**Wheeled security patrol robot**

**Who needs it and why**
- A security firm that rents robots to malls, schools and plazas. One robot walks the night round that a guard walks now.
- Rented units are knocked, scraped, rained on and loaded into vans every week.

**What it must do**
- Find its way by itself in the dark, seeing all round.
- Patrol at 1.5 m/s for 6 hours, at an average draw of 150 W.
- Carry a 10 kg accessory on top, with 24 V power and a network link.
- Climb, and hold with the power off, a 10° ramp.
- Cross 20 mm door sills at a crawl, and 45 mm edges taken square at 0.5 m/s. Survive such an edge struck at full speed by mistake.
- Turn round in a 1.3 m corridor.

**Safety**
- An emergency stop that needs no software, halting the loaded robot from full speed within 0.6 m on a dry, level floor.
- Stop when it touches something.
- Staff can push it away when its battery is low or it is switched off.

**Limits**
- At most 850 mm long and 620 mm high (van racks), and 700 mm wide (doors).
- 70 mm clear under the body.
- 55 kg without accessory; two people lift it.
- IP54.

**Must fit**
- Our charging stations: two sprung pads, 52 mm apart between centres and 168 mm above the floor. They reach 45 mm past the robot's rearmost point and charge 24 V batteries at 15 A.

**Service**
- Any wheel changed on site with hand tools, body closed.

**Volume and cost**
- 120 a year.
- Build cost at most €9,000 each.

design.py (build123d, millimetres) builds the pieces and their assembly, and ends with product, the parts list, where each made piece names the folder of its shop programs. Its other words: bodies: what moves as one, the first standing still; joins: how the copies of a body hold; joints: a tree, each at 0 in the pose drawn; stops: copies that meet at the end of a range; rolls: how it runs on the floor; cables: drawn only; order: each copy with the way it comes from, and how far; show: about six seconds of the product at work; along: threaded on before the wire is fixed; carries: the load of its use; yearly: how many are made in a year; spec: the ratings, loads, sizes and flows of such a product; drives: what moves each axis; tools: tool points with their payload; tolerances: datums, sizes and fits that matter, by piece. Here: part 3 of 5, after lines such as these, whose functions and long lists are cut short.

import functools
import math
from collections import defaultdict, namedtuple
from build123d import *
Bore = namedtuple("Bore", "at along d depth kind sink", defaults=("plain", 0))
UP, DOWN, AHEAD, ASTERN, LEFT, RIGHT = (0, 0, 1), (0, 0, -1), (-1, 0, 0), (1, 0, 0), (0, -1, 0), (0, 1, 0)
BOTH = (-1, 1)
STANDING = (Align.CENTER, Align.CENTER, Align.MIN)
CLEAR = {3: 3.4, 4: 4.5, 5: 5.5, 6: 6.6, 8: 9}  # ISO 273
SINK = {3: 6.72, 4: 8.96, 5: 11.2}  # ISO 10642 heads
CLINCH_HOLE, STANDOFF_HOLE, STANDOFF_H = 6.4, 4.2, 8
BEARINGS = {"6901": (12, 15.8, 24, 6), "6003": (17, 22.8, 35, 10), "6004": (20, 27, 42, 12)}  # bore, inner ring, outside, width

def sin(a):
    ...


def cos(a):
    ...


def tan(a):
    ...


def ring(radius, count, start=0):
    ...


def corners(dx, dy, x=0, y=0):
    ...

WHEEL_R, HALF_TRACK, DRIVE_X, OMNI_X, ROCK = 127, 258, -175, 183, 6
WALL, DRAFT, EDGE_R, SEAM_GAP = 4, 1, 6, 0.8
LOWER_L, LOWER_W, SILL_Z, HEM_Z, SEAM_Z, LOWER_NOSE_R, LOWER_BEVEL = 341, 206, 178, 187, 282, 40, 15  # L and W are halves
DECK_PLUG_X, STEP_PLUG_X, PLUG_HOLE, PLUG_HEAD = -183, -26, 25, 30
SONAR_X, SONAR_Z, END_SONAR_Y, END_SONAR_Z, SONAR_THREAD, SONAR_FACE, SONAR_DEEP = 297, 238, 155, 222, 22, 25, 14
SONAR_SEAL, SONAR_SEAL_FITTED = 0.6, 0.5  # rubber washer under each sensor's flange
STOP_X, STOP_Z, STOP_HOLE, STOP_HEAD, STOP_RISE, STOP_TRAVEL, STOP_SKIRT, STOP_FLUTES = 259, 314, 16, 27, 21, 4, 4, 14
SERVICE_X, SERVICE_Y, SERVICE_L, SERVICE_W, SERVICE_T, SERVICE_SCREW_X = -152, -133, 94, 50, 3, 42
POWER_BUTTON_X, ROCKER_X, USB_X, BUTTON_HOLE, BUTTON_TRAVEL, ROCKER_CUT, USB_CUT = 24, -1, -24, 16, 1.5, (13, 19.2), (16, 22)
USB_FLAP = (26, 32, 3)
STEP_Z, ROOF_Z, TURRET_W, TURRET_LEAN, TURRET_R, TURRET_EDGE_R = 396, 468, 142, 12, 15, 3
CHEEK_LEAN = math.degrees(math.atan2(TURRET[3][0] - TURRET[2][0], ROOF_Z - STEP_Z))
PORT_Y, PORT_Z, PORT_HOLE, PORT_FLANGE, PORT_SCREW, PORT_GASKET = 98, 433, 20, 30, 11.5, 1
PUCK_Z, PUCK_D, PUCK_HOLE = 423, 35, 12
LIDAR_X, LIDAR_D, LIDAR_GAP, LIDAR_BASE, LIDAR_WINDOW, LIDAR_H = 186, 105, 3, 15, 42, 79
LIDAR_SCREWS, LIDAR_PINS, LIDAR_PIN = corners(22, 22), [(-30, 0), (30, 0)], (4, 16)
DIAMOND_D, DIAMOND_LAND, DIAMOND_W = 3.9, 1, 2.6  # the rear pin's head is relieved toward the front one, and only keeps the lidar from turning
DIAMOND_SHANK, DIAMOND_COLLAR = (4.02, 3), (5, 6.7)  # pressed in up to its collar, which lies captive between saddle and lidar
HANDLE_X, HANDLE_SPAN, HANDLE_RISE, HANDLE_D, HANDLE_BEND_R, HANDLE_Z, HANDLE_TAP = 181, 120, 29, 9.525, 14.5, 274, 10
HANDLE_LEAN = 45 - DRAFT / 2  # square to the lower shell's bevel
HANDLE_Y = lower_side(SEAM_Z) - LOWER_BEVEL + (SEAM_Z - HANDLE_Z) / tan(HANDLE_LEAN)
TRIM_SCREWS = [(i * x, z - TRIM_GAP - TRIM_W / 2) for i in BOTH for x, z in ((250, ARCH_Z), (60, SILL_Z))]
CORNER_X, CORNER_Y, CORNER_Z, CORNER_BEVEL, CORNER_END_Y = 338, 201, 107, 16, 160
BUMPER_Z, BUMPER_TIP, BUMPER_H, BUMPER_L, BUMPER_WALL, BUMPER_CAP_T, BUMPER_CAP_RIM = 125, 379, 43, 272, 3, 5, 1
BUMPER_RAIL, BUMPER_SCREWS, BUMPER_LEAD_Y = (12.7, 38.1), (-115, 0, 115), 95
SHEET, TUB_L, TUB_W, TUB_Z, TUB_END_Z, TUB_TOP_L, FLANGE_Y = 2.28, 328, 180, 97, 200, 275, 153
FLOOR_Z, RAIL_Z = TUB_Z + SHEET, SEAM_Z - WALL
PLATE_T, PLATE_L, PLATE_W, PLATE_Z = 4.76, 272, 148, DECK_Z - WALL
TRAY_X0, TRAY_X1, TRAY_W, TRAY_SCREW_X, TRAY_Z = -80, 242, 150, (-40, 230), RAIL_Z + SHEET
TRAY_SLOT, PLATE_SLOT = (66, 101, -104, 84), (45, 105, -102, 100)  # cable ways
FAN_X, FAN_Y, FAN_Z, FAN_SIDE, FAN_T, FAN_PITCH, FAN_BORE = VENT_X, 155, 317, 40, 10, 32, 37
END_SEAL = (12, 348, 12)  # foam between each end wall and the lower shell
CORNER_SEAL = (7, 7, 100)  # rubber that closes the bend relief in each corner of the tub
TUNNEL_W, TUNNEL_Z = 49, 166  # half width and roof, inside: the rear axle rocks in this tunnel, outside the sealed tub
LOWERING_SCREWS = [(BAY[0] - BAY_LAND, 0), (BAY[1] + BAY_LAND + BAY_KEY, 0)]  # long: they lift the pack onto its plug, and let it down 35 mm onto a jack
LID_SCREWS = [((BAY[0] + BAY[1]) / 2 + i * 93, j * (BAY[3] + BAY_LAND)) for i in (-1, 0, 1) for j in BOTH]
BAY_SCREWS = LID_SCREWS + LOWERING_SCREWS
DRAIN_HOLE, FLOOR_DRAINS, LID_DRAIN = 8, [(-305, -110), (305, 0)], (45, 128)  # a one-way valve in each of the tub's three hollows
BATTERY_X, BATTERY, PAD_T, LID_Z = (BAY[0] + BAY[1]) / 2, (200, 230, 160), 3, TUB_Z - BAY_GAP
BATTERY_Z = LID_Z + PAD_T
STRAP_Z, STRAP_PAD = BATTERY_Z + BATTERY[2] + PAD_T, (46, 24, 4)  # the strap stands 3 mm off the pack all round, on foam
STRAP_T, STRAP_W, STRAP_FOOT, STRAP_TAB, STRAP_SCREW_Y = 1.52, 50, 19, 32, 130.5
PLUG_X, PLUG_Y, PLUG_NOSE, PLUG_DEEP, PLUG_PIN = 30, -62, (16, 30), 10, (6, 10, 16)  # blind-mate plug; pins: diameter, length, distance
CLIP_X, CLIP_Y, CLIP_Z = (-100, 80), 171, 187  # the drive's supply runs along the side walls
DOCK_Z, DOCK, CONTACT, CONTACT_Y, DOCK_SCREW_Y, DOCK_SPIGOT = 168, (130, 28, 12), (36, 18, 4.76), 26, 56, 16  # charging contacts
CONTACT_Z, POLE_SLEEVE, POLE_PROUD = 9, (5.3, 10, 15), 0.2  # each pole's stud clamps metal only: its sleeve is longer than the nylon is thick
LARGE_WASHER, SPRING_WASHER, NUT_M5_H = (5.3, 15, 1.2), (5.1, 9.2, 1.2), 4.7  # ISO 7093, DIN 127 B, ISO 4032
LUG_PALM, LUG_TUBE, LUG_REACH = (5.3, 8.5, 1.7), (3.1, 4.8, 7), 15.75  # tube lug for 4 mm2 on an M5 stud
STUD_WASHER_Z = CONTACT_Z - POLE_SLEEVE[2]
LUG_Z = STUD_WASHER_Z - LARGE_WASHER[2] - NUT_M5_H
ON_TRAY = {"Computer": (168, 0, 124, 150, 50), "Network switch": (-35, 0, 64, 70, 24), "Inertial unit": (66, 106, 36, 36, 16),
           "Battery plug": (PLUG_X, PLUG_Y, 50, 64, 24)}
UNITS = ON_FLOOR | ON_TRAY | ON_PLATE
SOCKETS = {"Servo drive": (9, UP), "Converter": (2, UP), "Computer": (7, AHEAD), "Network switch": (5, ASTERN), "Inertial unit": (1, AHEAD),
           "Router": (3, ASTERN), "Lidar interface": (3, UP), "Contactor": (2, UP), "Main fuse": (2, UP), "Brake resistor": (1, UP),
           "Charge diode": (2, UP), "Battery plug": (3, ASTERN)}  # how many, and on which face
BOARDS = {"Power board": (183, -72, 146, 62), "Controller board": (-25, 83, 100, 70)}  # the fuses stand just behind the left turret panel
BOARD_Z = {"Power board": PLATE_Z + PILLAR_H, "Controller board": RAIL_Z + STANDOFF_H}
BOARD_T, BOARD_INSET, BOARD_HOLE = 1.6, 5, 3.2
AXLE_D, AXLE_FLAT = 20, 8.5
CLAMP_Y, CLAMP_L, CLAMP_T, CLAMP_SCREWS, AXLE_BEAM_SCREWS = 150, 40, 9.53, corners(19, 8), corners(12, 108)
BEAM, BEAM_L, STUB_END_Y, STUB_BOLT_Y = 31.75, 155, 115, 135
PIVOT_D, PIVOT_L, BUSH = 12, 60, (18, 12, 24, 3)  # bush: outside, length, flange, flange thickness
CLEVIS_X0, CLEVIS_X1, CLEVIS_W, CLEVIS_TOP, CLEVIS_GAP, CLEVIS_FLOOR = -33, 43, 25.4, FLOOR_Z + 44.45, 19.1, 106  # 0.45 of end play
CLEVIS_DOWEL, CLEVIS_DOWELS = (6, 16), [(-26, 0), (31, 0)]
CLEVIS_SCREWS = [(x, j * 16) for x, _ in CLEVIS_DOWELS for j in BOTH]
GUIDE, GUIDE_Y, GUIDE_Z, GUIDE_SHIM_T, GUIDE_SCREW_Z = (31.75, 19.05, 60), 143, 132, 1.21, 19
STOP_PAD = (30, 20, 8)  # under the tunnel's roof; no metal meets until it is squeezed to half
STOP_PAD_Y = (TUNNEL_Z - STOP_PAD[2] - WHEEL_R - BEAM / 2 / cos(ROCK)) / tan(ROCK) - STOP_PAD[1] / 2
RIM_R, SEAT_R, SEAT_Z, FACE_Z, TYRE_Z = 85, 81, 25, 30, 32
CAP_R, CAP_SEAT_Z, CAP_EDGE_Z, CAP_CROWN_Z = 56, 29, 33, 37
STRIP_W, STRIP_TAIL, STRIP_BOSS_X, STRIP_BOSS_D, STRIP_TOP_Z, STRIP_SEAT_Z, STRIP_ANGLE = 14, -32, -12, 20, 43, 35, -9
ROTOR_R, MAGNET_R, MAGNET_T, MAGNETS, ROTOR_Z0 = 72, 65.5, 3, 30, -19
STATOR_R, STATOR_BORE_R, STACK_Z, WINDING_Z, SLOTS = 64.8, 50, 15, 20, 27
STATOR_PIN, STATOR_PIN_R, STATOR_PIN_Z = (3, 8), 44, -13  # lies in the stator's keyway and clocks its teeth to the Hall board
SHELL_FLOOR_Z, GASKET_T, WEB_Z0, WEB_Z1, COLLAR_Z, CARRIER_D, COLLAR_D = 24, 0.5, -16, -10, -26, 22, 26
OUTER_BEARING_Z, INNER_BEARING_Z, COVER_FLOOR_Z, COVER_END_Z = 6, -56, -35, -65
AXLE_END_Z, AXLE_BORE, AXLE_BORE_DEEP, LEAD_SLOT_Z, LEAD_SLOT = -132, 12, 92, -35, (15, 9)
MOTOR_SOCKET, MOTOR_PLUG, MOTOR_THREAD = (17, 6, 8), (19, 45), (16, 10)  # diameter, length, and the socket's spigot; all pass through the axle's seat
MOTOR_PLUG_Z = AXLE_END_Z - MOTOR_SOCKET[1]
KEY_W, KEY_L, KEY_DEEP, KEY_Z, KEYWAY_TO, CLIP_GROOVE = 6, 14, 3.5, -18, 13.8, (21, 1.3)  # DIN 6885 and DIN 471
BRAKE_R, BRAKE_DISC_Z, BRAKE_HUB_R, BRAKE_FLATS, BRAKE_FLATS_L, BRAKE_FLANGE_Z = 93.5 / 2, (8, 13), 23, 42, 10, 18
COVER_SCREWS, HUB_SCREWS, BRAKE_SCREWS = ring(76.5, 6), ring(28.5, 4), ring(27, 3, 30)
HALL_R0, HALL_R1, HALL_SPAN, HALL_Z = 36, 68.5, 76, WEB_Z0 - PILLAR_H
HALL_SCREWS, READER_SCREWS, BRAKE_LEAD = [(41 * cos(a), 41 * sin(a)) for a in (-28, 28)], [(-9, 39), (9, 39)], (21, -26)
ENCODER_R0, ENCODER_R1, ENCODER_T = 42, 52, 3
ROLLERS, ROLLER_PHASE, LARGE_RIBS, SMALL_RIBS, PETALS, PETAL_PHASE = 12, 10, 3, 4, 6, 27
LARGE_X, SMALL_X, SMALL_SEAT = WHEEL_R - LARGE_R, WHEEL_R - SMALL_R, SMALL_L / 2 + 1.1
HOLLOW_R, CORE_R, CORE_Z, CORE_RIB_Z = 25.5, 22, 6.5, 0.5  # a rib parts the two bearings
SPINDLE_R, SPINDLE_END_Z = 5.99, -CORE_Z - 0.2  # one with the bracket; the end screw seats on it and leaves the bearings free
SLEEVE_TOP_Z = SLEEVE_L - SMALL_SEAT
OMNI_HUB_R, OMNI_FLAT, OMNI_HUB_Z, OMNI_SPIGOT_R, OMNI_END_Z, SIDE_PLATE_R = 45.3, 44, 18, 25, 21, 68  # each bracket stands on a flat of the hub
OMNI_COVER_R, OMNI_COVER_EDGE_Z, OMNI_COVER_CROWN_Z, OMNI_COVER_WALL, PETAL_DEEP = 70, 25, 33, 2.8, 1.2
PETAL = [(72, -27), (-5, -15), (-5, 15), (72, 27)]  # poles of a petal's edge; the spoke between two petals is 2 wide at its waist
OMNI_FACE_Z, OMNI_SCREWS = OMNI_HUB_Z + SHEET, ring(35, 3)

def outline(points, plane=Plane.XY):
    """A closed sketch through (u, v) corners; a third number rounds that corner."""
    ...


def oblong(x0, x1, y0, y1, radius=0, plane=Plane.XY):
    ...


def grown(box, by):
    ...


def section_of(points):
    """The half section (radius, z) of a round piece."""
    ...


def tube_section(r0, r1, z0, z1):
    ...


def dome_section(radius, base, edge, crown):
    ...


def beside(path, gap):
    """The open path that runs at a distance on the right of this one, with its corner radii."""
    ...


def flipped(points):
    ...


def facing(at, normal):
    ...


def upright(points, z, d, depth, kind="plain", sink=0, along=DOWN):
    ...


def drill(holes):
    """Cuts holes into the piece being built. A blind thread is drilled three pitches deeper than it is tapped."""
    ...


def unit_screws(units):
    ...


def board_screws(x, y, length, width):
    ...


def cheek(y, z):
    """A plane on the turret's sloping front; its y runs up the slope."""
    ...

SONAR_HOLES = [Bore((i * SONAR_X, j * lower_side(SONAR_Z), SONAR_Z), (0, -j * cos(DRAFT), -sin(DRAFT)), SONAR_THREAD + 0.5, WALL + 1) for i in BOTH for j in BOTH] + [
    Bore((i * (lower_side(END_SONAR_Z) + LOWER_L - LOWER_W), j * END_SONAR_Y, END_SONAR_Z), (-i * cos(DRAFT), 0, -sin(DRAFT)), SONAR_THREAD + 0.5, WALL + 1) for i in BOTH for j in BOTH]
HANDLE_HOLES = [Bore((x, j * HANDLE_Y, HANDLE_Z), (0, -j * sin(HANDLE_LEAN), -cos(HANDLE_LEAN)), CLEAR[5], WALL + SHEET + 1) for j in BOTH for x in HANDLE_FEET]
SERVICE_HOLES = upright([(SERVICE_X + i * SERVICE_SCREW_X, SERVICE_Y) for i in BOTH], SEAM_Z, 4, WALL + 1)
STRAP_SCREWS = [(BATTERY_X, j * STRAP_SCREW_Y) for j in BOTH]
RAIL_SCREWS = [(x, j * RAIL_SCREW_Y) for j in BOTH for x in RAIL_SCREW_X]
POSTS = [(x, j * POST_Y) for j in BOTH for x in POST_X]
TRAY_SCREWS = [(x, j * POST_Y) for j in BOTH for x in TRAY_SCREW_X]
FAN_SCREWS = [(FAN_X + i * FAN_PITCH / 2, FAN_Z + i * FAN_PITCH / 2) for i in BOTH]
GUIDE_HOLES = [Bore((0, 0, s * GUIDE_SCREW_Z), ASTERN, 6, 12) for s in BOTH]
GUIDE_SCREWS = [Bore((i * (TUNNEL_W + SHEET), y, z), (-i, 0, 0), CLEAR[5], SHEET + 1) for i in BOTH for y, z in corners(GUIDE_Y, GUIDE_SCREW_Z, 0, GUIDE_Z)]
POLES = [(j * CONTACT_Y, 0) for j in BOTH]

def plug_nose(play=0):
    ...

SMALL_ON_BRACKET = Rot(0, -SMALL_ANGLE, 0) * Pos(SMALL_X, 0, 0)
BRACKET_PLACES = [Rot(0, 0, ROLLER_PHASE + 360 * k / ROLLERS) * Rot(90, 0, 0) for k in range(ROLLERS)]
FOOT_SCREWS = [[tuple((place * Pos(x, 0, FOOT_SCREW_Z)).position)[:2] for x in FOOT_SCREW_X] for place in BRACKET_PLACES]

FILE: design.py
def make_omni_cover():
    with BuildPart() as petals:
        with BuildSketch(mode=Mode.PRIVATE) as petal:
            with BuildLine():
                Bezier(*PETAL)
                Line(PETAL[0], PETAL[-1])
            make_face()
        with BuildSketch(Plane.XY.offset(OMNI_FACE_Z + 1)), PolarLocations(0, PETALS, PETAL_PHASE):
            add(petal.sketch)
        extrude(amount=20)
        revolve(dome_section(OMNI_COVER_R + 1, OMNI_FACE_Z, OMNI_COVER_EDGE_Z - PETAL_DEEP - 0.2, OMNI_COVER_CROWN_Z - PETAL_DEEP), Axis.Z, mode=Mode.SUBTRACT)
    with BuildPart() as cover:
        revolve(dome_section(OMNI_COVER_R, OMNI_FACE_Z, OMNI_COVER_EDGE_Z, OMNI_COVER_CROWN_Z), Axis.Z)
        add(petals.part, mode=Mode.SUBTRACT)
        revolve(dome_section(OMNI_COVER_R - 3, 0, OMNI_COVER_EDGE_Z + 0.6 - OMNI_COVER_WALL, OMNI_COVER_CROWN_Z - OMNI_COVER_WALL), Axis.Z, mode=Mode.SUBTRACT)
        with Locations([(x, y, OMNI_FACE_Z) for x, y in OMNI_SCREWS]):
            Cylinder(5, 8.7, align=STANDING)
        drill(upright(OMNI_SCREWS, OMNI_FACE_Z, 5, 6.5, along=UP))
    return cover.part


# ---------------------------------------------------------------- Standard parts
HEADS = {"ISO4762": {3: (5.5, 3), 4: (7, 4), 5: (8.5, 5), 6: (10, 6), 8: (13, 8)}, "ISO7380": {3: (5.7, 1.65), 4: (7.6, 2.2), 5: (9.5, 2.75), 6: (10.5, 3.3), 8: (14, 4.4)},
         "TAPPING": {2.9: (5.5, 2.4), 4.2: (8, 3.5)}}


def make_screw(name):
    kind, size = name.split()
    d, length = map(float, size.lstrip("M").split("x"))
    tip = [(0.1 * d, -length), (d / 2, 0.8 * d - length)] if kind == "TAPPING" else [(0.4 * d, -length), (d / 2, 0.1 * d - length)]
    if kind == "ISO10642":
        top, head = 0, [(d / 2, (d - SINK[d]) / 2), (SINK[d] / 2, 0)]
    else:
        across, top = HEADS[kind][d]
        crown = [(across / 2, 0.9 * top), (0.45 * across, top)] if kind == "ISO4762" else [(across / 2, 0.2 * top), (0.4 * across, 0.65 * top), (0.28 * across, top)]
        head = [(d / 2, 0), (across / 2, 0), *crown]
    with BuildPart() as screw:
        revolve(section_of([(0, -length), *tip, *head, (0, top)]), Axis.Z)
        extrude(outline(ring(0.36 * d, 6), Plane.XY.offset(top)), -0.4 * d, mode=Mode.SUBTRACT)
    return screw.part


def turned(*points):
    with BuildPart() as part:
        revolve(section_of(points), Axis.Z)
    return part.part


def sleeve(bore, outside, z0, z1):
    return turned((bore / 2, z0), (outside / 2, z0), (outside / 2, z1), (bore / 2, z1))


def make_spacer(bore, outside, length):
    return sleeve(bore, outside, 0, length)


def make_spring_washer():  # pressed flat; free, it stands twice as high
    with BuildPart() as washer:
        add(make_spacer(*SPRING_WASHER))
        with Locations((SPRING_WASHER[1] / 2, 0, SPRING_WASHER[2] / 2)):
            Box(SPRING_WASHER[1] / 2, 0.3, 4 * SPRING_WASHER[2], rotation=(30, 0, 0), mode=Mode.SUBTRACT)
    return washer.part


def make_ring_lug():
    (hole, wide, thick), (bore, tube, barrel) = LUG_PALM, LUG_TUBE
    with BuildPart() as lug:
        with BuildSketch():
            Circle(wide / 2)
            add(outline([(0, -wide / 2), (wide / 2, -wide / 2), (LUG_REACH - barrel + 1, -1), (LUG_REACH - barrel + 1, 1), (wide / 2, wide / 2), (0, wide / 2)]))
            Circle(hole / 2, mode=Mode.SUBTRACT)
        extrude(amount=thick)
        with Locations(facing((LUG_REACH, 0, tube / 2), AHEAD)):
            Cylinder(tube / 2 + 0.05, barrel, align=STANDING)
            Cylinder(bore / 2, barrel - 1, align=STANDING, mode=Mode.SUBTRACT)
    return lug.part


def make_nut(d, flats, height, collar=0):
    with BuildPart() as nut:
        extrude(outline(ring(flats / 2 / cos(30), 6)), height)
        Cylinder(0.45 * flats, height + collar, align=STANDING)
        Cylinder(d / 2, height + collar, align=STANDING, mode=Mode.SUBTRACT)
    return nut.part


def make_pillar(d, flats, height, stud, deep):
    with BuildPart() as pillar:
        extrude(outline(ring(flats / 2 / cos(30), 6)), height)
        Cylinder(d / 2, stud, rotation=(180, 0, 0), align=STANDING)
        drill(upright([(0, 0)], height, d, deep))
    return pillar.part


def make_shoulder_screw(d, length, thread, thread_length, head, head_height):
    with BuildPart() as screw:
        revolve(section_of([(0, -thread_length), (thread / 2 - 0.6, -thread_length), (thread / 2, 0.6 - thread_length), (thread / 2, 0), (d / 2 - 0.02, 0), (d / 2 - 0.02, length),
                            (head / 2, length), (head / 2, length + head_height), (0, length + head_height)]), Axis.Z)
        extrude(outline(ring(d / 4 / cos(30), 6), Plane.XY.offset(length + head_height)), -0.4 * d, mode=Mode.SUBTRACT)
    return screw.part


def make_inner_ring(size):
    bore, inner, _, width = BEARINGS[size]
    return sleeve(bore, inner, 0, width)


def make_outer_ring(size):
    _, inner, outside, width = BEARINGS[size]
    seal, land = inner / 2 + 0.05, 0.43 * outside
    return turned((seal, 0.3), (land, 0.3), (land, 0), (outside / 2, 0), (outside / 2, width), (land, width), (land, width - 0.3), (seal, width - 0.3))


def make_wide_screw(d, length, head):
    """head is the outline (radius, z) from the rim that bears to the top."""
    with BuildPart() as screw:
        revolve(section_of([(0, -length), (0.4 * d, -length), (d / 2, 0.1 * d - length), (d / 2, 0), *head, (0, head[-1][1])]), Axis.Z)
        extrude(outline(ring(0.36 * d, 6), Plane.XY.offset(head[-1][1])), -0.4 * d, mode=Mode.SUBTRACT)
    return screw.part


def make_deck_screw():
    return make_wide_screw(4, 10, [(4.7, 0), (4.7, 1.2), (3.8, 1.3), (3, 2.3), (2, 2.9)])


def make_spindle_screw():
    return make_wide_screw(6, 10, [(7.5, 0), (7.5, 1), (5, 2)])


def make_dowel(d, length):
    return turned((0, 0), (0.4 * d, 0), (d / 2, 0.1 * d), (d / 2, length - 0.1 * d), (0.4 * d, length), (0, length))


def make_diamond_pin(d, length):
    (shank, seat), (collar, high) = DIAMOND_SHANK, DIAMOND_COLLAR
    r, neck = DIAMOND_D / 2, seat + high
    relief = [(DIAMOND_W / 2, 0), (DIAMOND_LAND / 2, r), (d, r)]
    with BuildPart() as pin:
        revolve(section_of([(0, 0), (0.4 * d, 0), (shank / 2, 0.1 * d), (shank / 2, seat), (collar / 2, seat), (collar / 2, neck),
                            (r, neck), (r, length - 0.1 * d), (0.4 * d, length), (0, length)]), Axis.Z)
        with BuildSketch(Plane.XY.offset(length)), PolarLocations(0, 2):
            add(outline(relief + flipped(relief)[:0:-1]))
        extrude(amount=neck - length, mode=Mode.SUBTRACT)
    return pin.part

def make_clinch_nut():
    return turned((2.5, -0.9), (CLINCH_HOLE / 2, -0.9), (CLINCH_HOLE / 2, 0), (4.35, 0), (4.35, 2), (2.5, 2))


def make_pivot_bush():
    outside, length, flange, thick = BUSH
    return turned((PIVOT_D / 2, thick), (flange / 2, thick), (flange / 2, 0), (outside / 2 + 0.02, 0), (outside / 2 + 0.02, thick - length), (PIVOT_D / 2, thick - length))


def make_shaft_seal():
    return turned((AXLE_D / 2, 0), (17.6, 0), (17.6, 7), (15.5, 7), (15.5, 2), (12.5, 2), (12.5, 6), (AXLE_D / 2, 6))


def make_key():
    with BuildPart() as key:
        with BuildSketch():
            SlotOverall(KEY_L, KEY_W)
        extrude(amount=KEY_W)
    return key.part


def make_circlip():
    with BuildPart() as clip:
        revolve(tube_section(CLIP_GROOVE[0] / 2, 13.3, 0, 1.2), Axis.Z)
        extrude(oblong(-20, 0, -1.5, 1.5), 2, mode=Mode.SUBTRACT)
    return clip.part


# ---------------------------------------------------------------- Bought units
def make_stator():
    tooth = [(53, -3.5), (62.5, -3.5), (63, -6.3), (66, -6.3)]
    with BuildPart() as stator:
        with BuildSketch():
            with PolarLocations(0, SLOTS):
                add(outline(tooth + flipped(tooth)[::-1]))
            Circle(54)
            Circle(STATOR_R, mode=Mode.INTERSECT)
            Circle(STATOR_BORE_R, mode=Mode.SUBTRACT)
            with Locations((STATOR_BORE_R, 0)):
                Rectangle(4.6, STATOR_PIN[0] + 0.05, mode=Mode.SUBTRACT)  # keyway under the first tooth
        extrude(amount=STACK_Z, both=True)
    return stator.part


def make_winding():
    with BuildPart() as winding:
        with PolarLocations(58.3, SLOTS):
            Box(7.6, 12, 2 * WINDING_Z)
            Box(8, 7, 2 * STACK_Z, mode=Mode.SUBTRACT)
        revolve(tube_section(57, 59.5, 1 - WINDING_Z, 3.5 - WINDING_Z), Axis.Z)  # the links between the coils
    return winding.part


def make_rotor():
    with BuildPart() as rotor:
        with BuildSketch(Plane.XY.offset(ROTOR_Z0)):
            Circle(ROTOR_R - 0.02)
            Circle(MAGNET_R + MAGNET_T, mode=Mode.SUBTRACT)
            with PolarLocations(MAGNET_R + 2, MAGNETS):
                Rectangle(4, 12.5)
        extrude(amount=STACK_Z - ROTOR_Z0)
    return rotor.part


def make_brake_body():  # coil housing, armature, spacers and counter plate
    low, high = BRAKE_DISC_Z
    with BuildPart() as brake:
        revolve(section_of([(16, WEB_Z1), (BRAKE_R, WEB_Z1), (BRAKE_R, low - 0.15), (25, low - 0.15), (25, low - 3), (16, low - 3)]), Axis.Z)
        with PolarLocations(BRAKE_R - 3.5, 3):
            Cylinder(2.5, high + 1, align=STANDING)
        revolve(tube_section(25, BRAKE_R, high + 0.15, high + 3), Axis.Z)
        drill(upright(BRAKE_SCREWS, WEB_Z1, 4, 8, along=UP))
    return brake.part


def make_brake_disc():
    with BuildPart() as disc:
        with BuildSketch(Plane.XY.offset(BRAKE_DISC_Z[0])):
            Circle(BRAKE_R - 7)
            RectangleRounded(BRAKE_FLATS + 0.2, BRAKE_FLATS + 0.2, 10, mode=Mode.SUBTRACT)
        extrude(amount=BRAKE_DISC_Z[1] - BRAKE_DISC_Z[0])
        chamfer(disc.faces().sort_by(Axis.Z)[-1].inner_wires()[0].edges(), 0.8)
    return disc.part


def make_encoder_reader():
    with BuildPart() as reader:
        extrude(oblong(-13, 13, 35, 50, 2, Plane.XY.offset(WEB_Z0)), -5)
        extrude(oblong(-5, 5, 40, 50, 1, Plane.XY.offset(WEB_Z0)), COVER_FLOOR_Z + ENCODER_T - 0.5 - WEB_Z0)
        drill(upright(READER_SCREWS, WEB_Z0, CLEAR[3], 6))
    return reader.part


def make_motor_socket():  # potted into the axle's end; its pins are left off
    (d, length, spigot), (nose, reach), r = MOTOR_SOCKET, MOTOR_THREAD, AXLE_BORE / 2 - 0.05
    return turned((0, -length - spigot), (r, -length - spigot), (r, -length), (d / 2, -length), (d / 2, 0), (nose / 2, 0), (nose / 2, reach - 1), (nose / 2 - 1, reach), (0, reach))


def make_motor_plug():  # body and coupling ring as one piece
    (d, length), (nose, reach) = MOTOR_PLUG, MOTOR_THREAD
    return turned((0, reach + 2), (nose / 2, reach + 2), (nose / 2, 0), (d / 2 - 0.5, 0), (d / 2, 1), (d / 2, 16), (d / 2 - 1, 18), (d / 2 - 1, length - 12), (AXLE_BORE / 2 + 0.5, length), (0, length))


def hall_board_outline():
    with BuildSketch() as sketch:
        Circle(HALL_R1)
        Circle(HALL_R0, mode=Mode.SUBTRACT)
        add(outline([(0, 0), *((100, s * 100 * tan(HALL_SPAN / 2)) for s in BOTH)]), mode=Mode.INTERSECT)
    return sketch.sketch


def make_hall_board():
    with BuildPart() as board:
        extrude(hall_board_outline(), BOARD_T)
        drill(upright(HALL_SCREWS, BOARD_T, BOARD_HOLE, BOARD_T + 1))
    return board.part


def socket_places(name):
    (_, _, length, width, height), (count, face) = UNITS[name], SOCKETS[name]
    x, z = (length / 2 - 15, height) if face == UP else (face[0] * length / 2, 0.4 * height)
    return [(x, (k - (count - 1) / 2) * (width - 8) / count, z) for k in range(count)]


def make_unit(name, fins=0, studs=False):
    _, _, length, width, height = UNITS[name]
    with BuildPart() as unit:
        extrude(oblong(-length / 2, length / 2, -width / 2, width / 2, 3), height - 10 * studs)
        with Locations(socket_places(name)):
            if studs:
                Cylinder(3, 10, rotation=(180, 0, 0), align=STANDING)
            else:
                Box(8, 11, 8, mode=Mode.SUBTRACT)
        for k in range(fins):
            extrude(oblong(8 + 9 * k - length / 2, 13 + 9 * k - length / 2, 0.8 * height, height, plane=Plane.XZ), width, both=True, mode=Mode.SUBTRACT)
        drill(upright(unit_screws([(0, 0, length, width, height)]), 0, 4, 8, along=UP))
    return unit.part


PLUG_PINS = [(0, j * PLUG_PIN[2] / 2) for j in BOTH]  # the data pins between them are left off


def make_battery():  # its only terminals lie at the foot of a socket that no finger enters
    socket_mouth = Pos(PLUG_X - BATTERY_X, PLUG_Y, BATTERY[2])
    with BuildPart() as battery:
        Box(*BATTERY, align=STANDING)
        fillet(battery.edges(), 4)
        extrude(socket_mouth * plug_nose(0.2), -PLUG_DEEP - 2, mode=Mode.SUBTRACT)
        chamfer(battery.faces().sort_by(Axis.Z)[-1].inner_wires()[0].edges(), 2)
        with Locations(socket_mouth * Pos(0, 0, -PLUG_DEEP - PLUG_PIN[1] - 2)), Locations(PLUG_PINS):
            Cylinder(PLUG_PIN[0] / 2, PLUG_PIN[1], align=STANDING, mode=Mode.SUBTRACT)
    return battery.part


def make_battery_plug():  # its nose floats 2.5 mm each way
    tip = BATTERY_Z + BATTERY[2] - PLUG_DEEP - TRAY_Z
    with BuildPart() as plug:
        add(make_unit("Battery plug"))
        extrude(plug_nose(), tip)
        chamfer(plug.edges().group_by(Axis.Z)[0], 2)
        with Locations([(x, y, tip - PLUG_PIN[1]) for x, y in PLUG_PINS]):
            Cylinder(PLUG_PIN[0] / 2, PLUG_PIN[1], align=STANDING)
        chamfer(plug.edges().group_by(Axis.Z)[0], 1)
    return plug.part


def make_contact_strip():
    with BuildPart() as strip:
        extrude(outline([(0, -7), (5, -7, 2), (5, 7, 2), (0, 7)]), BUMPER_L / 2 - 3, both=True)
    return strip.part


def make_fan_frame():
    with BuildPart() as frame:
        extrude(oblong(-FAN_SIDE / 2, FAN_SIDE / 2, -FAN_SIDE / 2, FAN_SIDE / 2, 3), FAN_T)
        drill(upright([(0, 0)], FAN_T, FAN_BORE, FAN_T + 1) + upright(corners(FAN_PITCH / 2, FAN_PITCH / 2), FAN_T, 3.4, FAN_T + 1))
        Cylinder(10.5, 2, align=STANDING)
        with PolarLocations(14.5, 4):
            Box(10, 2, 2, align=STANDING)
        Cylinder(4, 7, align=STANDING)
    return frame.part


def make_fan_rotor():
    with BuildPart() as rotor:
        revolve(section_of([(4.05, 2.3), (10.5, 2.3), (10.5, FAN_T - 0.6), (0, FAN_T - 0.6), (0, 7.1), (4.05, 7.1)]), Axis.Z)
        with Locations((0, 0, 6)), PolarLocations(13.5, 7):
            Box(8, 8, 0.8, rotation=(40, 0, 0))
    return rotor.part


def make_lidar_base():
    r = LIDAR_D / 2
    with BuildPart() as base:
        revolve(section_of([(0, 0), (r, 0, 2), (r, LIDAR_BASE), (10, LIDAR_BASE), (10, LIDAR_BASE + 30), (0, LIDAR_BASE + 30)]), Axis.Z)
        drill(upright(LIDAR_SCREWS, 0, 4, 9, along=UP) + upright(LIDAR_PINS, 0, LIDAR_PIN[0] + 0.05, 8, along=UP))
    return base.part


def make_lidar_head():
    with BuildPart() as head:
        revolve(tube_section(10.05, LIDAR_D / 2 - 8, LIDAR_BASE + 0.3, LIDAR_BASE + LIDAR_WINDOW - 0.3), Axis.Z)
        drill([Bore((-LIDAR_D / 2, j * 14, LIDAR_BASE + LIDAR_WINDOW / 2), ASTERN, 24, 20) for j in BOTH])
    return head.part


def make_lidar_cap():
    return turned((0, LIDAR_BASE + LIDAR_WINDOW), (LIDAR_D / 2, LIDAR_BASE + LIDAR_WINDOW), (LIDAR_D / 2, LIDAR_H, 3), (0, LIDAR_H))


def barbed(hole, wall, deep, catch=0.4):
    """The outline of a round body that snaps in behind a wall."""
    return [(hole / 2 - 0.05, 0), (hole / 2 - 0.05, -wall - 0.1), (hole / 2 + catch, -wall - 0.1), (hole / 2 - 0.5, -wall - 4), (hole / 2 - 0.5, -deep)]


def make_sonar():
    return turned((0, 1.6), (7.5, 1.6), (7.5, 1), (8.5, 1), (8.5, 2), (SONAR_FACE / 2, 2, 1.2), (SONAR_FACE / 2, SONAR_SEAL_FITTED), (SONAR_THREAD / 2, SONAR_SEAL_FITTED),
                  (SONAR_THREAD / 2, -SONAR_DEEP), (0, -SONAR_DEEP))


def make_hole_plug():
    return turned((0, 1.5), (PLUG_HEAD / 2, 1.5, 1), (PLUG_HEAD / 2, 0), *barbed(PLUG_HOLE, WALL, 9), (PLUG_HOLE / 2 - 1.6, -9), (PLUG_HOLE / 2 - 1.6, 0), (0, 0))


def make_drain_valve(wall):  # water runs in through the slots in its flange, and opens the bill by its weight
    root, tip, r = -wall - 4, -wall - 12, DRAIN_HOLE / 2
    with BuildPart() as valve:
        revolve(section_of([(0, 1.2), (r + 2.5, 1.2), (r + 2.5, 0), *barbed(DRAIN_HOLE, wall, -tip, catch=0.8), (0, tip)]), Axis.Z)
        for side in BOTH:
            extrude(outline([(side * r, root), (side * 0.7, tip), (side * r, tip)], Plane.XZ), r, both=True, mode=Mode.SUBTRACT)
        extrude(outline([(-1.8, 2), (-1.8, root), (-0.05, tip), (0.05, tip), (1.8, root), (1.8, 2)], Plane.XZ), 2, both=True, mode=Mode.SUBTRACT)
        with PolarLocations(r, 4):
            Box(2 * r, 2, 2, align=STANDING, mode=Mode.SUBTRACT)
    return valve.part


def make_cable_bush():
    return turned((1.6, 1.5), (5, 1.5), (5, 0), (3.1, 0), (3.1, -11), (2.5, -12), (1.6, -12))


def make_cable_clip():
    high = TUB_W - SHEET - CLIP_Y
    with BuildPart() as clip:
        Box(19, 19, 1.5, align=STANDING)
        extrude(oblong(-4.5, 4.5, 0, high + 3.5, 1, Plane.YZ), 4, both=True)
        extrude(oblong(-2.3, 2.3, high, high + 4, plane=Plane.YZ), 4, both=True, mode=Mode.SUBTRACT)
        drill([Bore((-4, 0, high), ASTERN, 6, 9)])
    return clip.part


def make_tray_grommet():
    def rim(grow, z):
        return oblong(*grown(TRAY_SLOT, grow), 10 + grow, Plane.XY.offset(z))
    with BuildPart() as grommet:
        extrude(rim(2.5, TRAY_Z), 1.2)
        extrude(rim(-0.05, TRAY_Z), -SHEET - 0.1)
        extrude(rim(0.6, RAIL_Z - 0.1), -1.2)
        extrude(rim(-1.5, TRAY_Z), 5, both=True, mode=Mode.SUBTRACT)
    return grommet.part


def make_puck_antenna():
    return turned((0, 3.2), (1, 3.2), (1, 4), (PUCK_D / 2, 4, 1.5), (PUCK_D / 2, 0), (PUCK_HOLE / 2, 0), (PUCK_HOLE / 2, -12), (0, -12))


def make_port(network):
    with BuildPart() as port:
        extrude(oblong(-PORT_FLANGE / 2, PORT_FLANGE / 2, -PORT_FLANGE / 2, PORT_FLANGE / 2, 3), 2.5)
        revolve(section_of([(0, -16), (PORT_HOLE / 2, -16), (PORT_HOLE / 2, 1), (11.5, 1), (11.5, 11), (10.5, 11), (10.5, 20), (8.5, 20), (8.5, 14), (0, 14)]), Axis.Z)
        with Locations([(0, s * 11.5, 11) for s in BOTH]):
            Box(8, 3, 12)  # latches
        with Locations([(0, s * 13, 11) for s in BOTH]):
            Box(3.5, 2, 12, mode=Mode.SUBTRACT)  # leaves two ribs on each
        with Locations((0, 0, 14)):
            if network:
                Box(11.8, 8.2, 20, mode=Mode.SUBTRACT)  # RJ45
            else:
                with PolarLocations(4, 3):
                    Cylinder(1.2, 5, align=STANDING)
        drill(upright(corners(PORT_SCREW, PORT_SCREW), 2.5, 3.2, 3))
    return port.part


def make_port_cap():
    seat, half = cheek(0, PORT_Z), PORT_FLANGE / 2
    root = seat.from_local_coords((0, 1 - half, 0.1))
    knee = root.X - (root.Z - STEP_Z - 3) * tan(CHEEK_LEAN)
    tether = [(root.X, root.Z), (knee, STEP_Z + 3, 22), (52, STEP_Z + 3)]
    with BuildPart() as cap:
        with BuildSketch(seat):
            RectangleRounded(PORT_FLANGE, PORT_FLANGE, 3)
            Circle(PORT_HOLE / 2 + 0.1, mode=Mode.SUBTRACT)
            with Locations(corners(PORT_SCREW, PORT_SCREW)):
                Circle(1.6, mode=Mode.SUBTRACT)
        extrude(amount=PORT_GASKET)
        extrude(outline(tether + beside(tether, 0.8)[::-1], Plane.XZ), 3.5, both=True)
        with Locations((43, 0, STEP_Z)):
            Cylinder(12.5, 7, align=STANDING)
            Cylinder(8.5, 10, align=STANDING)
        extrude(oblong(27, 40, -5, 5, 2, Plane.XY.offset(STEP_Z)), 4)
    return cap.part


def make_stop_body():
    return turned((0, -4), (6.6, -4), (6.6, 5), (10, 5, 1), (10, 0), (STOP_HOLE / 2, 0), (STOP_HOLE / 2, -11), (7.5, -11), (7.5, -28), (0, -28))


def make_stop_head():
    with BuildPart() as head:
        revolve(section_of([(0, 0), (6.5, 0), (6.5, 5 + STOP_TRAVEL), (STOP_HEAD / 2, 5 + STOP_TRAVEL, 1), (STOP_HEAD / 2, STOP_RISE - 2, 3), (0, STOP_RISE - 2)]), Axis.Z)
        with Locations((0, 0, 5 + STOP_TRAVEL)), PolarLocations(STOP_HEAD / 2 + 1, STOP_FLUTES):
            Cylinder(2, STOP_SKIRT, align=STANDING, mode=Mode.SUBTRACT)
        revolve(Pos(0, 0, 5 + STOP_TRAVEL + STOP_SKIRT) * tube_section(STOP_HEAD / 2 - 1.2, STOP_HEAD, -0.5, 0.5), Axis.Z, mode=Mode.SUBTRACT)  # parts the fluted skirt from the crown
        with BuildSketch(Plane.XY.offset(STOP_RISE)):
            SlotOverall(17, 5, rotation=35)
        extrude(amount=-3)
    return head.part


def make_power_button():
    return turned((0, -5), (6.5, -5), (6.5, 1.8), (8, 1.8), (9, 0), (BUTTON_HOLE / 2, 0), (BUTTON_HOLE / 2, -12), (7, -12), (7, -24), (0, -24))


def make_power_button_plunger():
    return turned((0, 2), (6.4, 2, 0.6), (6.4, BUTTON_TRAVEL - 5), (0, BUTTON_TRAVEL - 5))


def make_snap_in(cut, rocker):
    with BuildPart() as unit:
        Box(cut[0] + 2, cut[1] + 2, 1.5, align=STANDING)
        barb = [(cut[1] / 2 - 0.05, 0), *barbed(cut[1], SERVICE_T, 16)[1:]]
        extrude(outline(barb + [(-y, z) for y, z in barb[::-1]], Plane.YZ), cut[0] / 2 - 0.05, both=True)
        if rocker:
            extrude(outline([(-7, 1), (7, 1), (7, 4.5), (0, 2.2), (-7, 2)], Plane.YZ), cut[0] / 2 - 1.5, both=True)
        else:
            with BuildSketch():
                RectangleRounded(*USB_FLAP[:2], 3)
            extrude(amount=USB_FLAP[2])
            chamfer(unit.edges().group_by(Axis.Z)[-1], 0.8)
            extrude(oblong(-9, -3, -5, 5, 2, Plane.XY.offset(USB_FLAP[2])), -1.2, mode=Mode.SUBTRACT)  # nail grip
    return unit.part


# ---------------------------------------------------------------- Places, joins and order of assembly
PLACES, BODIES, JOINS, JOINTS, ORDER = defaultdict(list), defaultdict(list, frame=[]), [], [], []
HOME = Location()
# Metal threads go in with medium thread locker, but with a nylon patch where they pass ABS; the axle clamps take 6 N m, the roller axles 10.


def way_of(place, local=UP):
    return [round(v, 6) for v in (place * Pos(*local)).position - place.position]


def copy_of(name, place, body="frame", *joins):
    """Notes one more copy of a piece; each join is (other copy, kind)."""
    PLACES[name].append(place)
    copy = f"{name}-{len(PLACES[name])}"
    BODIES[body].append(copy)
    JOINS.extend([copy, other, kind] for other, kind in joins)
    return copy


def put(steps, copies, way=UP, travel=60):
    """travel is a length along the way, or a list of moves from the place outward."""
    way_in = {"path": travel} if isinstance(travel, list) else {"from": list(way), "travel": travel}
    steps.append({"put": copies, **(way_in if steps else {})})


def fit(steps, name, place, way=None, travel=60, body="frame", join=None):
    """Fits one copy; unless a way is given, it comes along its own z."""
    copy = copy_of(name, place, body, *([join] if join else []))
    put(steps, [copy], way or way_of(place), travel)
    return copy


def fit_all(steps, name, places, travel=20, body="frame", join=None):
    by_way = defaultdict(list)
    for place in places:
        by_way[tuple(way_of(place))].append(copy_of(name, place, body, *([join] if join else [])))
    for way, copies in by_way.items():
        put(steps, copies, way, travel)


def fit_group(steps, name, group, way, travel):
    steps.append({"group": name, "steps": group})
    put(steps, ["@" + name], way, travel)


def fit_bearing(steps, size, place, way, inner_body, outer_body, seat):
    rings = [copy_of(f"Bearing {size} inner", place, inner_body), copy_of(f"Bearing {size} outer", place, outer_body, (seat, "press"))]
    put(steps, rings, way, 30)
    return rings[0]


def seats(points, z, normal=UP, frame=HOME):
    return [frame * facing((x, y, z), normal) for x, y in points]


def mouth(hole, proud=0):
    return facing(Vector(hole.at) - Vector(hole.along) * proud, -Vector(hole.along))


def behind(hole, deep):
    return facing(Vector(hole.at) + Vector(hole.along) * deep, hole.along)


def wheel_frame(x, side):
    return Pos(x, side * HALF_TRACK, WHEEL_R) * Rot(-90 * side, 0, 0)


def axle_frame(side):
    """The fixed parts of a hub motor; x points up."""
    return wheel_frame(DRIVE_X, side) * Rot(0, 0, -90 * side)


def hinge(name, on, place, **more):
    JOINTS.append({"name": name, "type": "hinge", "on": on, "moves": name, "at": list(place.position), "axis": way_of(place), **more})


def push_button(steps, name, body, head, place, travel):
    JOINTS.append({"name": name, "type": "slide", "on": "frame", "moves": name, "at": list(place.position), "axis": way_of(place, DOWN), "range": [0, travel]})
    put(steps, [copy_of(body, place), copy_of(head, place, name)], way_of(place))


def fit_units(steps, units, z, plate, screw):
    for name, (x, y, *_) in units.items():
        fit(steps, name, Pos(x, y, z), travel=200)
    fit_all(steps, screw, seats(unit_screws(units.values()), z - plate, DOWN))


def fit_board(steps, name):
    fit(steps, name, Pos(*BOARDS[name][:2], BOARD_Z[name]))
    fit_all(steps, "Button screw M3x5", seats(board_screws(*BOARDS[name]), BOARD_Z[name] + BOARD_T))


def build_tub():
    tub = fit(ORDER, "Chassis tub", HOME)
    tunnel = fit(ORDER, "Axle tunnel", Pos(OMNI_X, 0, 0), travel=[(0, 0, 102), (220, 0, 0)], join=(tub, "weld"))  # a watertight MIG fillet all round
    fit_all(ORDER, "Clinch nut", seats(RAIL_SCREWS, RAIL_Z - 2 * SHEET, DOWN), join=(tub, "press"))
    fit_all(ORDER, "Clinch nut", seats(BAY_SCREWS, FLOOR_Z), [(0, 0, 110), (500, 0, 0)], join=(tub, "press"))
    for side in BOTH:
        inside = side * (TUB_W - SHEET)
        for end in BOTH:
            fit(ORDER, "Ribbed corner", Plane((0, 0, (CORNER_Z + HEM_Z) / 2), (end, 0, 0), (0, 0, end * side)).location, (0, side, 0), join=(tub, "snap"))
            fit(ORDER, "Corner seal", Pos(end * (TUB_L - SHEET - CORNER_SEAL[0] / 2), inside - side * CORNER_SEAL[1] / 2, FLOOR_Z), travel=200, join=(tub, "glue"))
        fit(ORDER, "Arch trim", Plane((0, side * TUB_W, 0), (-side, 0, 0), (0, side, 0)).location)
        fit_all(ORDER, "Tapping screw 2.9x9.5", [facing((x, inside, z), (0, -side, 0)) for x, z in TRIM_SCREWS], [(0, -60 * side, 0), (0, 0, 130)])
        fit_all(ORDER, "Cable clip", [Plane((x, inside, CLIP_Z), ASTERN, (0, -side, 0)).location for x in CLIP_X], [(0, -60 * side, 0), (0, 0, 130)], join=(tub, "glue"))
        fit(ORDER, "Stop pad", Pos(OMNI_X, side * STOP_PAD_Y, TUNNEL_Z - STOP_PAD[2]), DOWN, 90, join=(tunnel, "glue"))
    for end in BOTH:
        frame, steps = Plane((end * TUB_L, 0, BUMPER_Z), (end, 0, 0), RIGHT).location, []
        rail = fit(steps, "Bumper rail", frame)
        bumper = fit(steps, "Bumper", frame, (end, 0, 0), join=(rail, "glue"))
        fit(steps, "Contact strip", frame * Pos(BUMPER_RAIL[0] + BUMPER_WALL, 0, 0), RIGHT, 290, join=(bumper, "glue"))
        for side in BOTH:
            fit(steps, "Bumper cap", frame * Pos(0, 0, side * (BUMPER_L + BUMPER_CAP_T) / 2), (0, side, 0), join=(bumper, "glue"))
        fit_group(ORDER, "rear bumper" if end > 0 else "front bumper", steps, (end, 0, 0), 60)
        fit_all(ORDER, "Button screw M5x12", [facing((end * (TUB_L - SHEET), y, BUMPER_Z), (-end, 0, 0)) for y in BUMPER_SCREWS])
        fit(ORDER, "Cable bush", facing((end * (TUB_L - SHEET), BUMPER_LEAD_Y, BUMPER_Z), (-end, 0, 0)), travel=30, join=(tub, "press"))
        fit(ORDER, "End seal", Plane((end * TUB_L, 0, TUB_END_Z - END_SEAL[0] / 2), UP, (end, 0, 0)).location, join=(tub, "glue"))
    fit_all(ORDER, "Drain valve", seats(FLOOR_DRAINS, FLOOR_Z), 200, join=(tub, "snap"))
    fit(ORDER, "Axle beam", Pos(DRIVE_X, 0, 0), travel=[(0, 0, 110), (-220, 0, 0)])
    fit_all(ORDER, "Sealing screw M8x12", seats(AXLE_BEAM_SCREWS, TUB_Z, DOWN, Pos(DRIVE_X, 0, 0)))


def on_studs(z):
    """Places on both charging studs, facing into the tub, with x up."""
    return [Plane((TUB_L + z, y, DOCK_Z), UP, AHEAD).location for y, _ in POLES]


def build_charging_contacts():
    dock, steps = Plane((TUB_L, 0, DOCK_Z), RIGHT, ASTERN).location, []
    block = fit(steps, "Contact block", dock)
    fit_all(steps, "Pole sleeve", on_studs(CONTACT_Z), 30, join=(block, "glue"))
    fit_all(steps, "Charging contact", [dock * Pos(x, y, CONTACT_Z) for x, y in POLES])
    fit_all(steps, "Countersunk screw M5x35", seats(POLES, CONTACT_Z + CONTACT[2], frame=dock), 40)
    fit_all(steps, "Stud washer", on_studs(STUD_WASHER_Z))
    fit_all(steps, "Brass nut M5", on_studs(STUD_WASHER_Z - LARGE_WASHER[2]))  # both nuts take 2 N m
    fit_group(ORDER, "charging contacts", steps, ASTERN, 80)
    fit_all(ORDER, "Tapping screw 2.9x9.5", seats([(j * DOCK_SCREW_Y, 0) for j in BOTH], -SHEET, DOWN, dock))
    fit_all(ORDER, "Ring lug", on_studs(LUG_Z))
    fit_all(ORDER, "Spring washer M5", on_studs(LUG_Z - LUG_PALM[2]))
    fit_all(ORDER, "Brass nut M5", on_studs(LUG_Z - LUG_PALM[2] - SPRING_WASHER[2]))


def build_rear_beam():
    steps, pivot = [], facing((OMNI_X, 0, WHEEL_R), ASTERN)
    hinge("rear beam", "frame", pivot, range=[-ROCK, ROCK], holds_by="load")  # uneven ground rocks it
    beam = fit(steps, "Rear beam", Pos(OMNI_X, 0, WHEEL_R), body="rear beam")
    fit_all(steps, "Pivot bush", [facing((OMNI_X + i * BEAM / 2, 0, WHEEL_R), (i, 0, 0)) for i in BOTH], body="rear beam", join=(beam, "press"))
    pinned = []
    clevis = fit(pinned, "Clevis", Pos(OMNI_X, 0, 0))
    fit_all(pinned, "Clevis dowel", seats(CLEVIS_DOWELS, TUB_Z - 1 + CLEVIS_DOWEL[1], DOWN, Pos(OMNI_X, 0, 0)), join=(clevis, "press"))
    fit_group(steps, "clevis", pinned, DOWN, 60)
    fit(steps, "Pivot bolt", facing((OMNI_X + CLEVIS_X0 + PIVOT_L, 0, WHEEL_R), AHEAD), travel=90)
    fit_group(ORDER, "rear axle", steps, UP, [(0, 0, 5), (0, 400, 0)])
    fit_all(ORDER, "Sealing screw M6x12", seats(CLEVIS_SCREWS, TUB_Z, DOWN, Pos(OMNI_X, 0, 0)))
    for k, (end, side) in enumerate(corners(1, 1), 1):
        wall, steps = Plane((OMNI_X + end * TUNNEL_W, side * GUIDE_Y, GUIDE_Z), (-end, 0, 0), UP).location, []
        place = wall * Pos(GUIDE_SHIM_T, 0, 0)
        guide = fit(steps, "Beam guide", place)
        fit_all(steps, "Insert M5", [place * mouth(hole) for hole in GUIDE_HOLES], join=(guide, "press"))
        fit(steps, "Guide shim", wall * Plane.YZ.location, (end, 0, 0))
        fit_group(ORDER, f"beam guide {k}", steps, UP, [(0, side * 23, 0), (-end * 20, 0, 0), (0, side * 60, 0)])
    fit_all(ORDER, "Sealing screw M5x12", [Pos(OMNI_X, 0, 0) * mouth(hole) for hole in GUIDE_SCREWS])


def build_omni_wheel(name, side):
    frame, out, back, steps = wheel_frame(OMNI_X, side), (0, side, 0), (0, -side, 0), []
    hinge(name, "rear beam", facing(frame.position, LEFT))
    hub = fit(steps, "Omni hub", frame, body=name)
    fit_bearing(steps, "6003", frame * Pos(0, 0, -OMNI_END_Z), back, "rear beam", name, hub)
    fit(steps, "Bearing spacer", frame, body="rear beam")
    fit_bearing(steps, "6003", frame * Pos(0, 0, OMNI_END_Z - 10), out, "rear beam", name, hub)
    fit(steps, "Side plate", frame * Pos(0, 0, -OMNI_FACE_Z), back, body=name)
    for k, place in enumerate(BRACKET_PLACES, 1):
        large, small, pair = frame * place * Pos(LARGE_X, 0, 0), frame * place * SMALL_ON_BRACKET, []
        large_body, small_body = f"{name} large {k}", f"{name} small {k}"
        hinge(large_body, name, large)
        hinge(small_body, name, small)
        core = fit(pair, "Large core", large, body=large_body)
        fit(pair, "Large roller", large, body=large_body, join=(core, "overmould"))
        for z, way in ((-CORE_Z, DOWN), (CORE_RIB_Z, UP)):
            fit_bearing(pair, "6901", large * Pos(0, 0, z), way_of(large, way), name, large_body, core)
        fit(pair, "Omni bracket", frame * place, travel=30, body=name)
        fit(pair, "Spindle screw", large * facing((0, 0, SPINDLE_END_Z), DOWN), travel=30, body=name)
        moulded = []
        core = fit(moulded, "Small core", small, body=small_body)
        fit(moulded, "Small roller", small, way_of(small, DOWN), body=small_body, join=(core, "overmould"))
        fit_group(pair, small_body, moulded, way_of(small), 30)
        fit(pair, "Roller axle", small, travel=40, body=name)
        fit(pair, "Black screw M6x30", small * Pos(0, 0, SLEEVE_TOP_Z), travel=40, body=name)
        fit_group(steps, f"{name} rollers {k}", pair, way_of(large, ASTERN), 90)  # four screws free it again
        fit_all(steps, "Button screw M4x12", seats(FOOT_SCREWS[k - 1], -OMNI_FACE_Z, DOWN, frame), body=name)
    fit(steps, "Side plate", frame * Pos(0, 0, OMNI_HUB_Z), body=name)
    fit_all(steps, "Button screw M4x12", seats(sum(FOOT_SCREWS, []), OMNI_FACE_Z, frame=frame), body=name)
    fit(steps, "Stub axle", frame, back, body="rear beam")
    fit(steps, "Axle washer", frame * Pos(0, 0, OMNI_END_Z), body="rear beam")
    fit(steps, "Button screw M8x16", frame * Pos(0, 0, OMNI_END_Z + 2), body="rear beam")
    lid = []
    cover = fit(lid, "Omni cover", frame, body=name)
    fit_all(lid, "Insert M4", seats(OMNI_SCREWS, OMNI_FACE_Z, DOWN, frame), body=name, join=(cover, "press"))
    fit_group(steps, name + " cover", lid, out, 40)
    fit_all(steps, "Cap screw M4x45", seats(OMNI_SCREWS, -OMNI_FACE_Z, DOWN, frame), 50, name)
    fit_group(ORDER, name + " wheel", steps, out, 120)
    fit(ORDER, "Cap screw M6x25", facing((OMNI_X, side * STUB_BOLT_Y, WHEEL_R - BEAM / 2), DOWN), body="rear beam")

def build_drive_wheel(name, side):
    fixed, turning = axle_frame(side), wheel_frame(DRIVE_X, side) * Rot(0, 0, STRIP_ANGLE)
    out, back, stator, rotor, cap, cover = (0, side, 0), (0, -side, 0), [], [], [], []
    hinge(name, "frame", facing(fixed.position, LEFT))
    carrier = fit(stator, "Stator carrier", fixed)
    fit(stator, "Stator pin", fixed * facing((STATOR_PIN_R, 0, STATOR_PIN_Z), ASTERN), join=(carrier, "press"))
    put(stator, [copy_of("Stator", fixed, "frame", (carrier, "glue")), copy_of("Winding", fixed)], out)
    put(stator, [copy_of("Brake body", fixed), copy_of("Brake disc", turning, name)], out)
    fit_all(stator, "Cap screw M4x12", seats(BRAKE_SCREWS, WEB_Z0, DOWN, fixed))
    fit(stator, "Encoder reader", fixed, back)
    fit_all(stator, "Cap screw M3x10", seats(READER_SCREWS, WEB_Z0 - 5, DOWN, fixed))
    fit_all(stator, "Pillar M3x6", seats(HALL_SCREWS, WEB_Z0, DOWN, fixed))
    fit(stator, "Hall board", fixed * Pos(0, 0, HALL_Z - BOARD_T), back)
    fit_all(stator, "Button screw M3x5", seats(HALL_SCREWS, HALL_Z - BOARD_T, DOWN, fixed))
    keyed = []
    axle = fit(keyed, "Motor axle", fixed)
    fit(keyed, "Key", fixed * Plane((CARRIER_D / 2 - KEY_DEEP, 0, KEY_Z), UP, ASTERN).location)
    fit_group(stator, name + " axle", keyed, back, 70)
    fit(stator, "Circlip", fixed * Pos(0, 0, WEB_Z1), join=(axle, "snap"))
    mating = fixed * facing((0, 0, MOTOR_PLUG_Z), DOWN)
    fit(stator, "Motor socket", mating, join=(axle, "glue"))

    shell = fit(rotor, "Hub shell", turning, body=name)
    hub = fit(rotor, "Brake hub", turning, back, body=name)
    fit_all(rotor, "Countersunk screw M5x10", seats(HUB_SCREWS, CAP_SEAT_Z, frame=turning), body=name)
    inner_rings = [fit_bearing(rotor, "6003", turning * Pos(0, 0, OUTER_BEARING_Z), back, "frame", name, hub)]
    fit(rotor, "Rotor", turning, back, body=name, join=(shell, "glue"))
    fit(rotor, "Tyre", turning, back, 80, name, (shell, "press"))
    fit_group(rotor, name + " stator", stator, back, 80)
    fit(rotor, "Cover gasket", turning * Pos(0, 0, -SEAT_Z), back, 140, name)

    lid = fit(cover, "Hub cover", turning, body=name)
    inner_rings.append(fit_bearing(cover, "6004", turning * Pos(0, 0, INNER_BEARING_Z), out, "frame", name, lid))
    fit(cover, "Shaft seal", turning * Pos(0, 0, COVER_END_Z + 0.5), back, body=name, join=(lid, "press"))
    fit(cover, "Encoder ring", turning * Pos(0, 0, COVER_FLOOR_Z - 1), body=name, join=(lid, "glue"))
    fit_group(rotor, name + " cover", cover, back, 140)
    fit_all(rotor, "Cap screw M4x12", seats(COVER_SCREWS, -FACE_Z, DOWN, turning), body=name)
    JOINS.extend([inner, axle, "glue"] for inner in inner_rings)  # slip fits with a retaining compound that a puller breaks
    fit(rotor, "Cap gasket", turning * Pos(0, 0, CAP_SEAT_Z), body=name, join=(shell, "glue"))
    fit(ORDER, "Splash disc", fixed * Pos(0, 0, TUB_W - HALF_TRACK), join=("Chassis tub-1", "glue"))
    fit(rotor, "Motor plug", mating)  # it hangs out of the axle's seat on its service loop
    fit_group(ORDER, name + " motor", rotor, out, 150)
    clamp = Pos(DRIVE_X, side * CLAMP_Y, 0)
    fit(ORDER, "Axle clamp", clamp * Pos(0, 0, WHEEL_R + AXLE_FLAT), travel=[(0, 0, 40), (0, -60 * side, 0), (0, 0, 130)])
    fit_all(ORDER, "Sealing screw M8x50", seats(CLAMP_SCREWS, TUB_Z, DOWN, clamp), 60)
    fit(cap, "Hub cap", turning, body=name, join=(hub, "snap"))
    fit(cap, "Hub strip", turning, body=name)
    fit_all(cap, "Tapping screw 2.9x9.5", seats([(STRIP_BOSS_X, 0)], CAP_SEAT_Z + 3, DOWN, turning), body=name)
    fit_group(ORDER, name + " cap", cap, out, 30)


def build_battery():
    steps = []
    lid = fit(steps, "Battery lid", Pos(0, 0, LID_Z - PLATE_T))
    fit(steps, "Lid gasket", Pos(0, 0, LID_Z), join=(lid, "glue"))
    fit(steps, "Lid drain valve", Pos(*LID_DRAIN, LID_Z), join=(lid, "snap"))
    fit_all(steps, "Washer M5", seats(BAY_SCREWS, LID_Z))
    pad = fit(steps, "Battery pad", Pos(BATTERY_X, 0, LID_Z), join=(lid, "glue"))  # sticky on both faces
    fit(steps, "Battery", Pos(BATTERY_X, 0, BATTERY_Z), join=(pad, "glue"))
    padded, high = [], STRAP_Z - 18
    strap = fit(padded, "Battery strap", Pos(BATTERY_X, 0, 0))
    for s in BOTH:
        lands = [Plane((BATTERY_X, s * 70, STRAP_Z), ASTERN, DOWN), Plane((BATTERY_X + s * (BATTERY[0] / 2 + PAD_T), 0, high), RIGHT, (-s, 0, 0)),
                 *(Plane((BATTERY_X, s * (BATTERY[1] / 2 + PAD_T), z), ASTERN, (0, -s, 0)) for z in (high, BATTERY_Z + 30))]
        fit_all(padded, "Strap pad", [land.location for land in lands], join=(strap, "glue"))
    fit_group(steps, "battery strap", padded, UP, 200)
    fit_all(steps, "Sealing screw M5x12", seats(STRAP_SCREWS, LID_Z - PLATE_T, DOWN))
    fit_all(steps, "Nut M5", seats(STRAP_SCREWS, LID_Z + STRAP_T))
    fit_group(ORDER, "battery", steps, DOWN, 180)
    fit_all(ORDER, "Sealing screw M5x50", seats(LOWERING_SCREWS, LID_Z - PLATE_T, DOWN), 60)
    fit_all(ORDER, "Sealing screw M5x12", seats(LID_SCREWS, LID_Z - PLATE_T, DOWN))


def build_lower_shell():
    steps, service = [], Pos(SERVICE_X, SERVICE_Y, SEAM_Z)
    shell = fit(steps, "Lower shell", HOME)
    for side in BOTH:
        rail = []
        copy = fit(rail, "Handle rail", Rot(0, 0, 90 - 90 * side))
        fit_all(rail, "Clinch nut", seats([p for p in TRAY_SCREWS if p[1] * side > 0], RAIL_Z - SHEET, DOWN), join=(copy, "press"))
        fit_group(steps, "right rail" if side > 0 else "left rail", rail, DOWN, 120)
        fit_all(steps, "Handle sleeve", [mouth(hole) for hole in HANDLE_HOLES if hole.at[1] * side > 0])
        for end in BOTH:
            fit(steps, "Handle", Plane((end * HANDLE_X, side * HANDLE_Y, HANDLE_Z), ASTERN, (0, side * sin(HANDLE_LEAN), cos(HANDLE_LEAN))).location)
    fit_all(steps, "Button screw M5x14", [behind(hole, WALL + SHEET) for hole in HANDLE_HOLES])
    fit_all(steps, "Deck post", seats(POSTS, RAIL_Z))
    fit_all(steps, "Button screw M5x12", seats(POSTS, RAIL_Z - SHEET, DOWN))
    fit_all(steps, "Sonar seal", map(mouth, SONAR_HOLES))
    fit_all(steps, "Sonar", map(mouth, SONAR_HOLES))
    fit_all(steps, "Panel nut M22", [behind(hole, WALL) for hole in SONAR_HOLES])
    fit_all(steps, "Insert M3", map(mouth, SERVICE_HOLES), join=(shell, "press"))
    panel = []
    plate = fit(panel, "Service panel", service)
    fit(panel, "Service gasket", service, DOWN, join=(plate, "glue"))
    button = service * Pos(POWER_BUTTON_X, 0, SERVICE_T)
    push_button(panel, "power button", "Power button", "Power button plunger", button, BUTTON_TRAVEL)
    fit(panel, "Panel nut M16", service * facing((POWER_BUTTON_X, 0, 0), DOWN))
    fit(panel, "Main switch", service * Pos(ROCKER_X, 0, SERVICE_T), join=(plate, "snap"))
    fit(panel, "Service socket", service * Pos(USB_X, 0, SERVICE_T), join=(plate, "snap"))
    fit_group(steps, "service panel", panel, UP, 40)
    fit_all(steps, "Countersunk screw M3x8", [mouth(hole, SERVICE_T) for hole in SERVICE_HOLES])
    fit(steps, "Seam gasket", Pos(0, 0, SEAM_Z), travel=80, join=(shell, "glue"))
    fit_group(ORDER, "lower shell", steps, UP, 120)
    fit_all(ORDER, "Button screw M5x8", seats(RAIL_SCREWS, RAIL_Z))


def build_tray():
    steps = []
    tray = fit(steps, "Electronics tray", HOME)
    fit(steps, "Tray grommet", HOME, join=(tray, "snap"))
    put(steps, [copy_of("Standoff", place, "frame", (tray, "press")) for place in seats(board_screws(*BOARDS["Controller board"]), RAIL_Z)], DOWN, 20)
    fit_board(steps, "Controller board")
    for name, side in (("left fan", -1), ("right fan", 1)):
        fan = Plane((FAN_X, side * FAN_Y, FAN_Z), ASTERN, (0, side, 0)).location
        hinge(name, "frame", fan * Pos(0, 0, FAN_T / 2))
        frame = copy_of("Fan frame", fan)
        put(steps, [frame, copy_of("Fan rotor", fan, name)], way_of(fan))
        fit(steps, "Fan collar", fan * Pos(0, 0, FAN_T), join=(frame, "glue"))
        fit_all(steps, "Tapping screw 4.2x9.5", [facing((x, side * (FAN_Y - SHEET), z), (0, -side, 0)) for x, z in FAN_SCREWS])
    fit_units(steps, ON_TRAY, TRAY_Z, SHEET, "Button screw M4x8")
    fit_group(ORDER, "tray", steps, UP, 120)
    fit_all(ORDER, "Button screw M5x8", seats(TRAY_SCREWS, TRAY_Z))
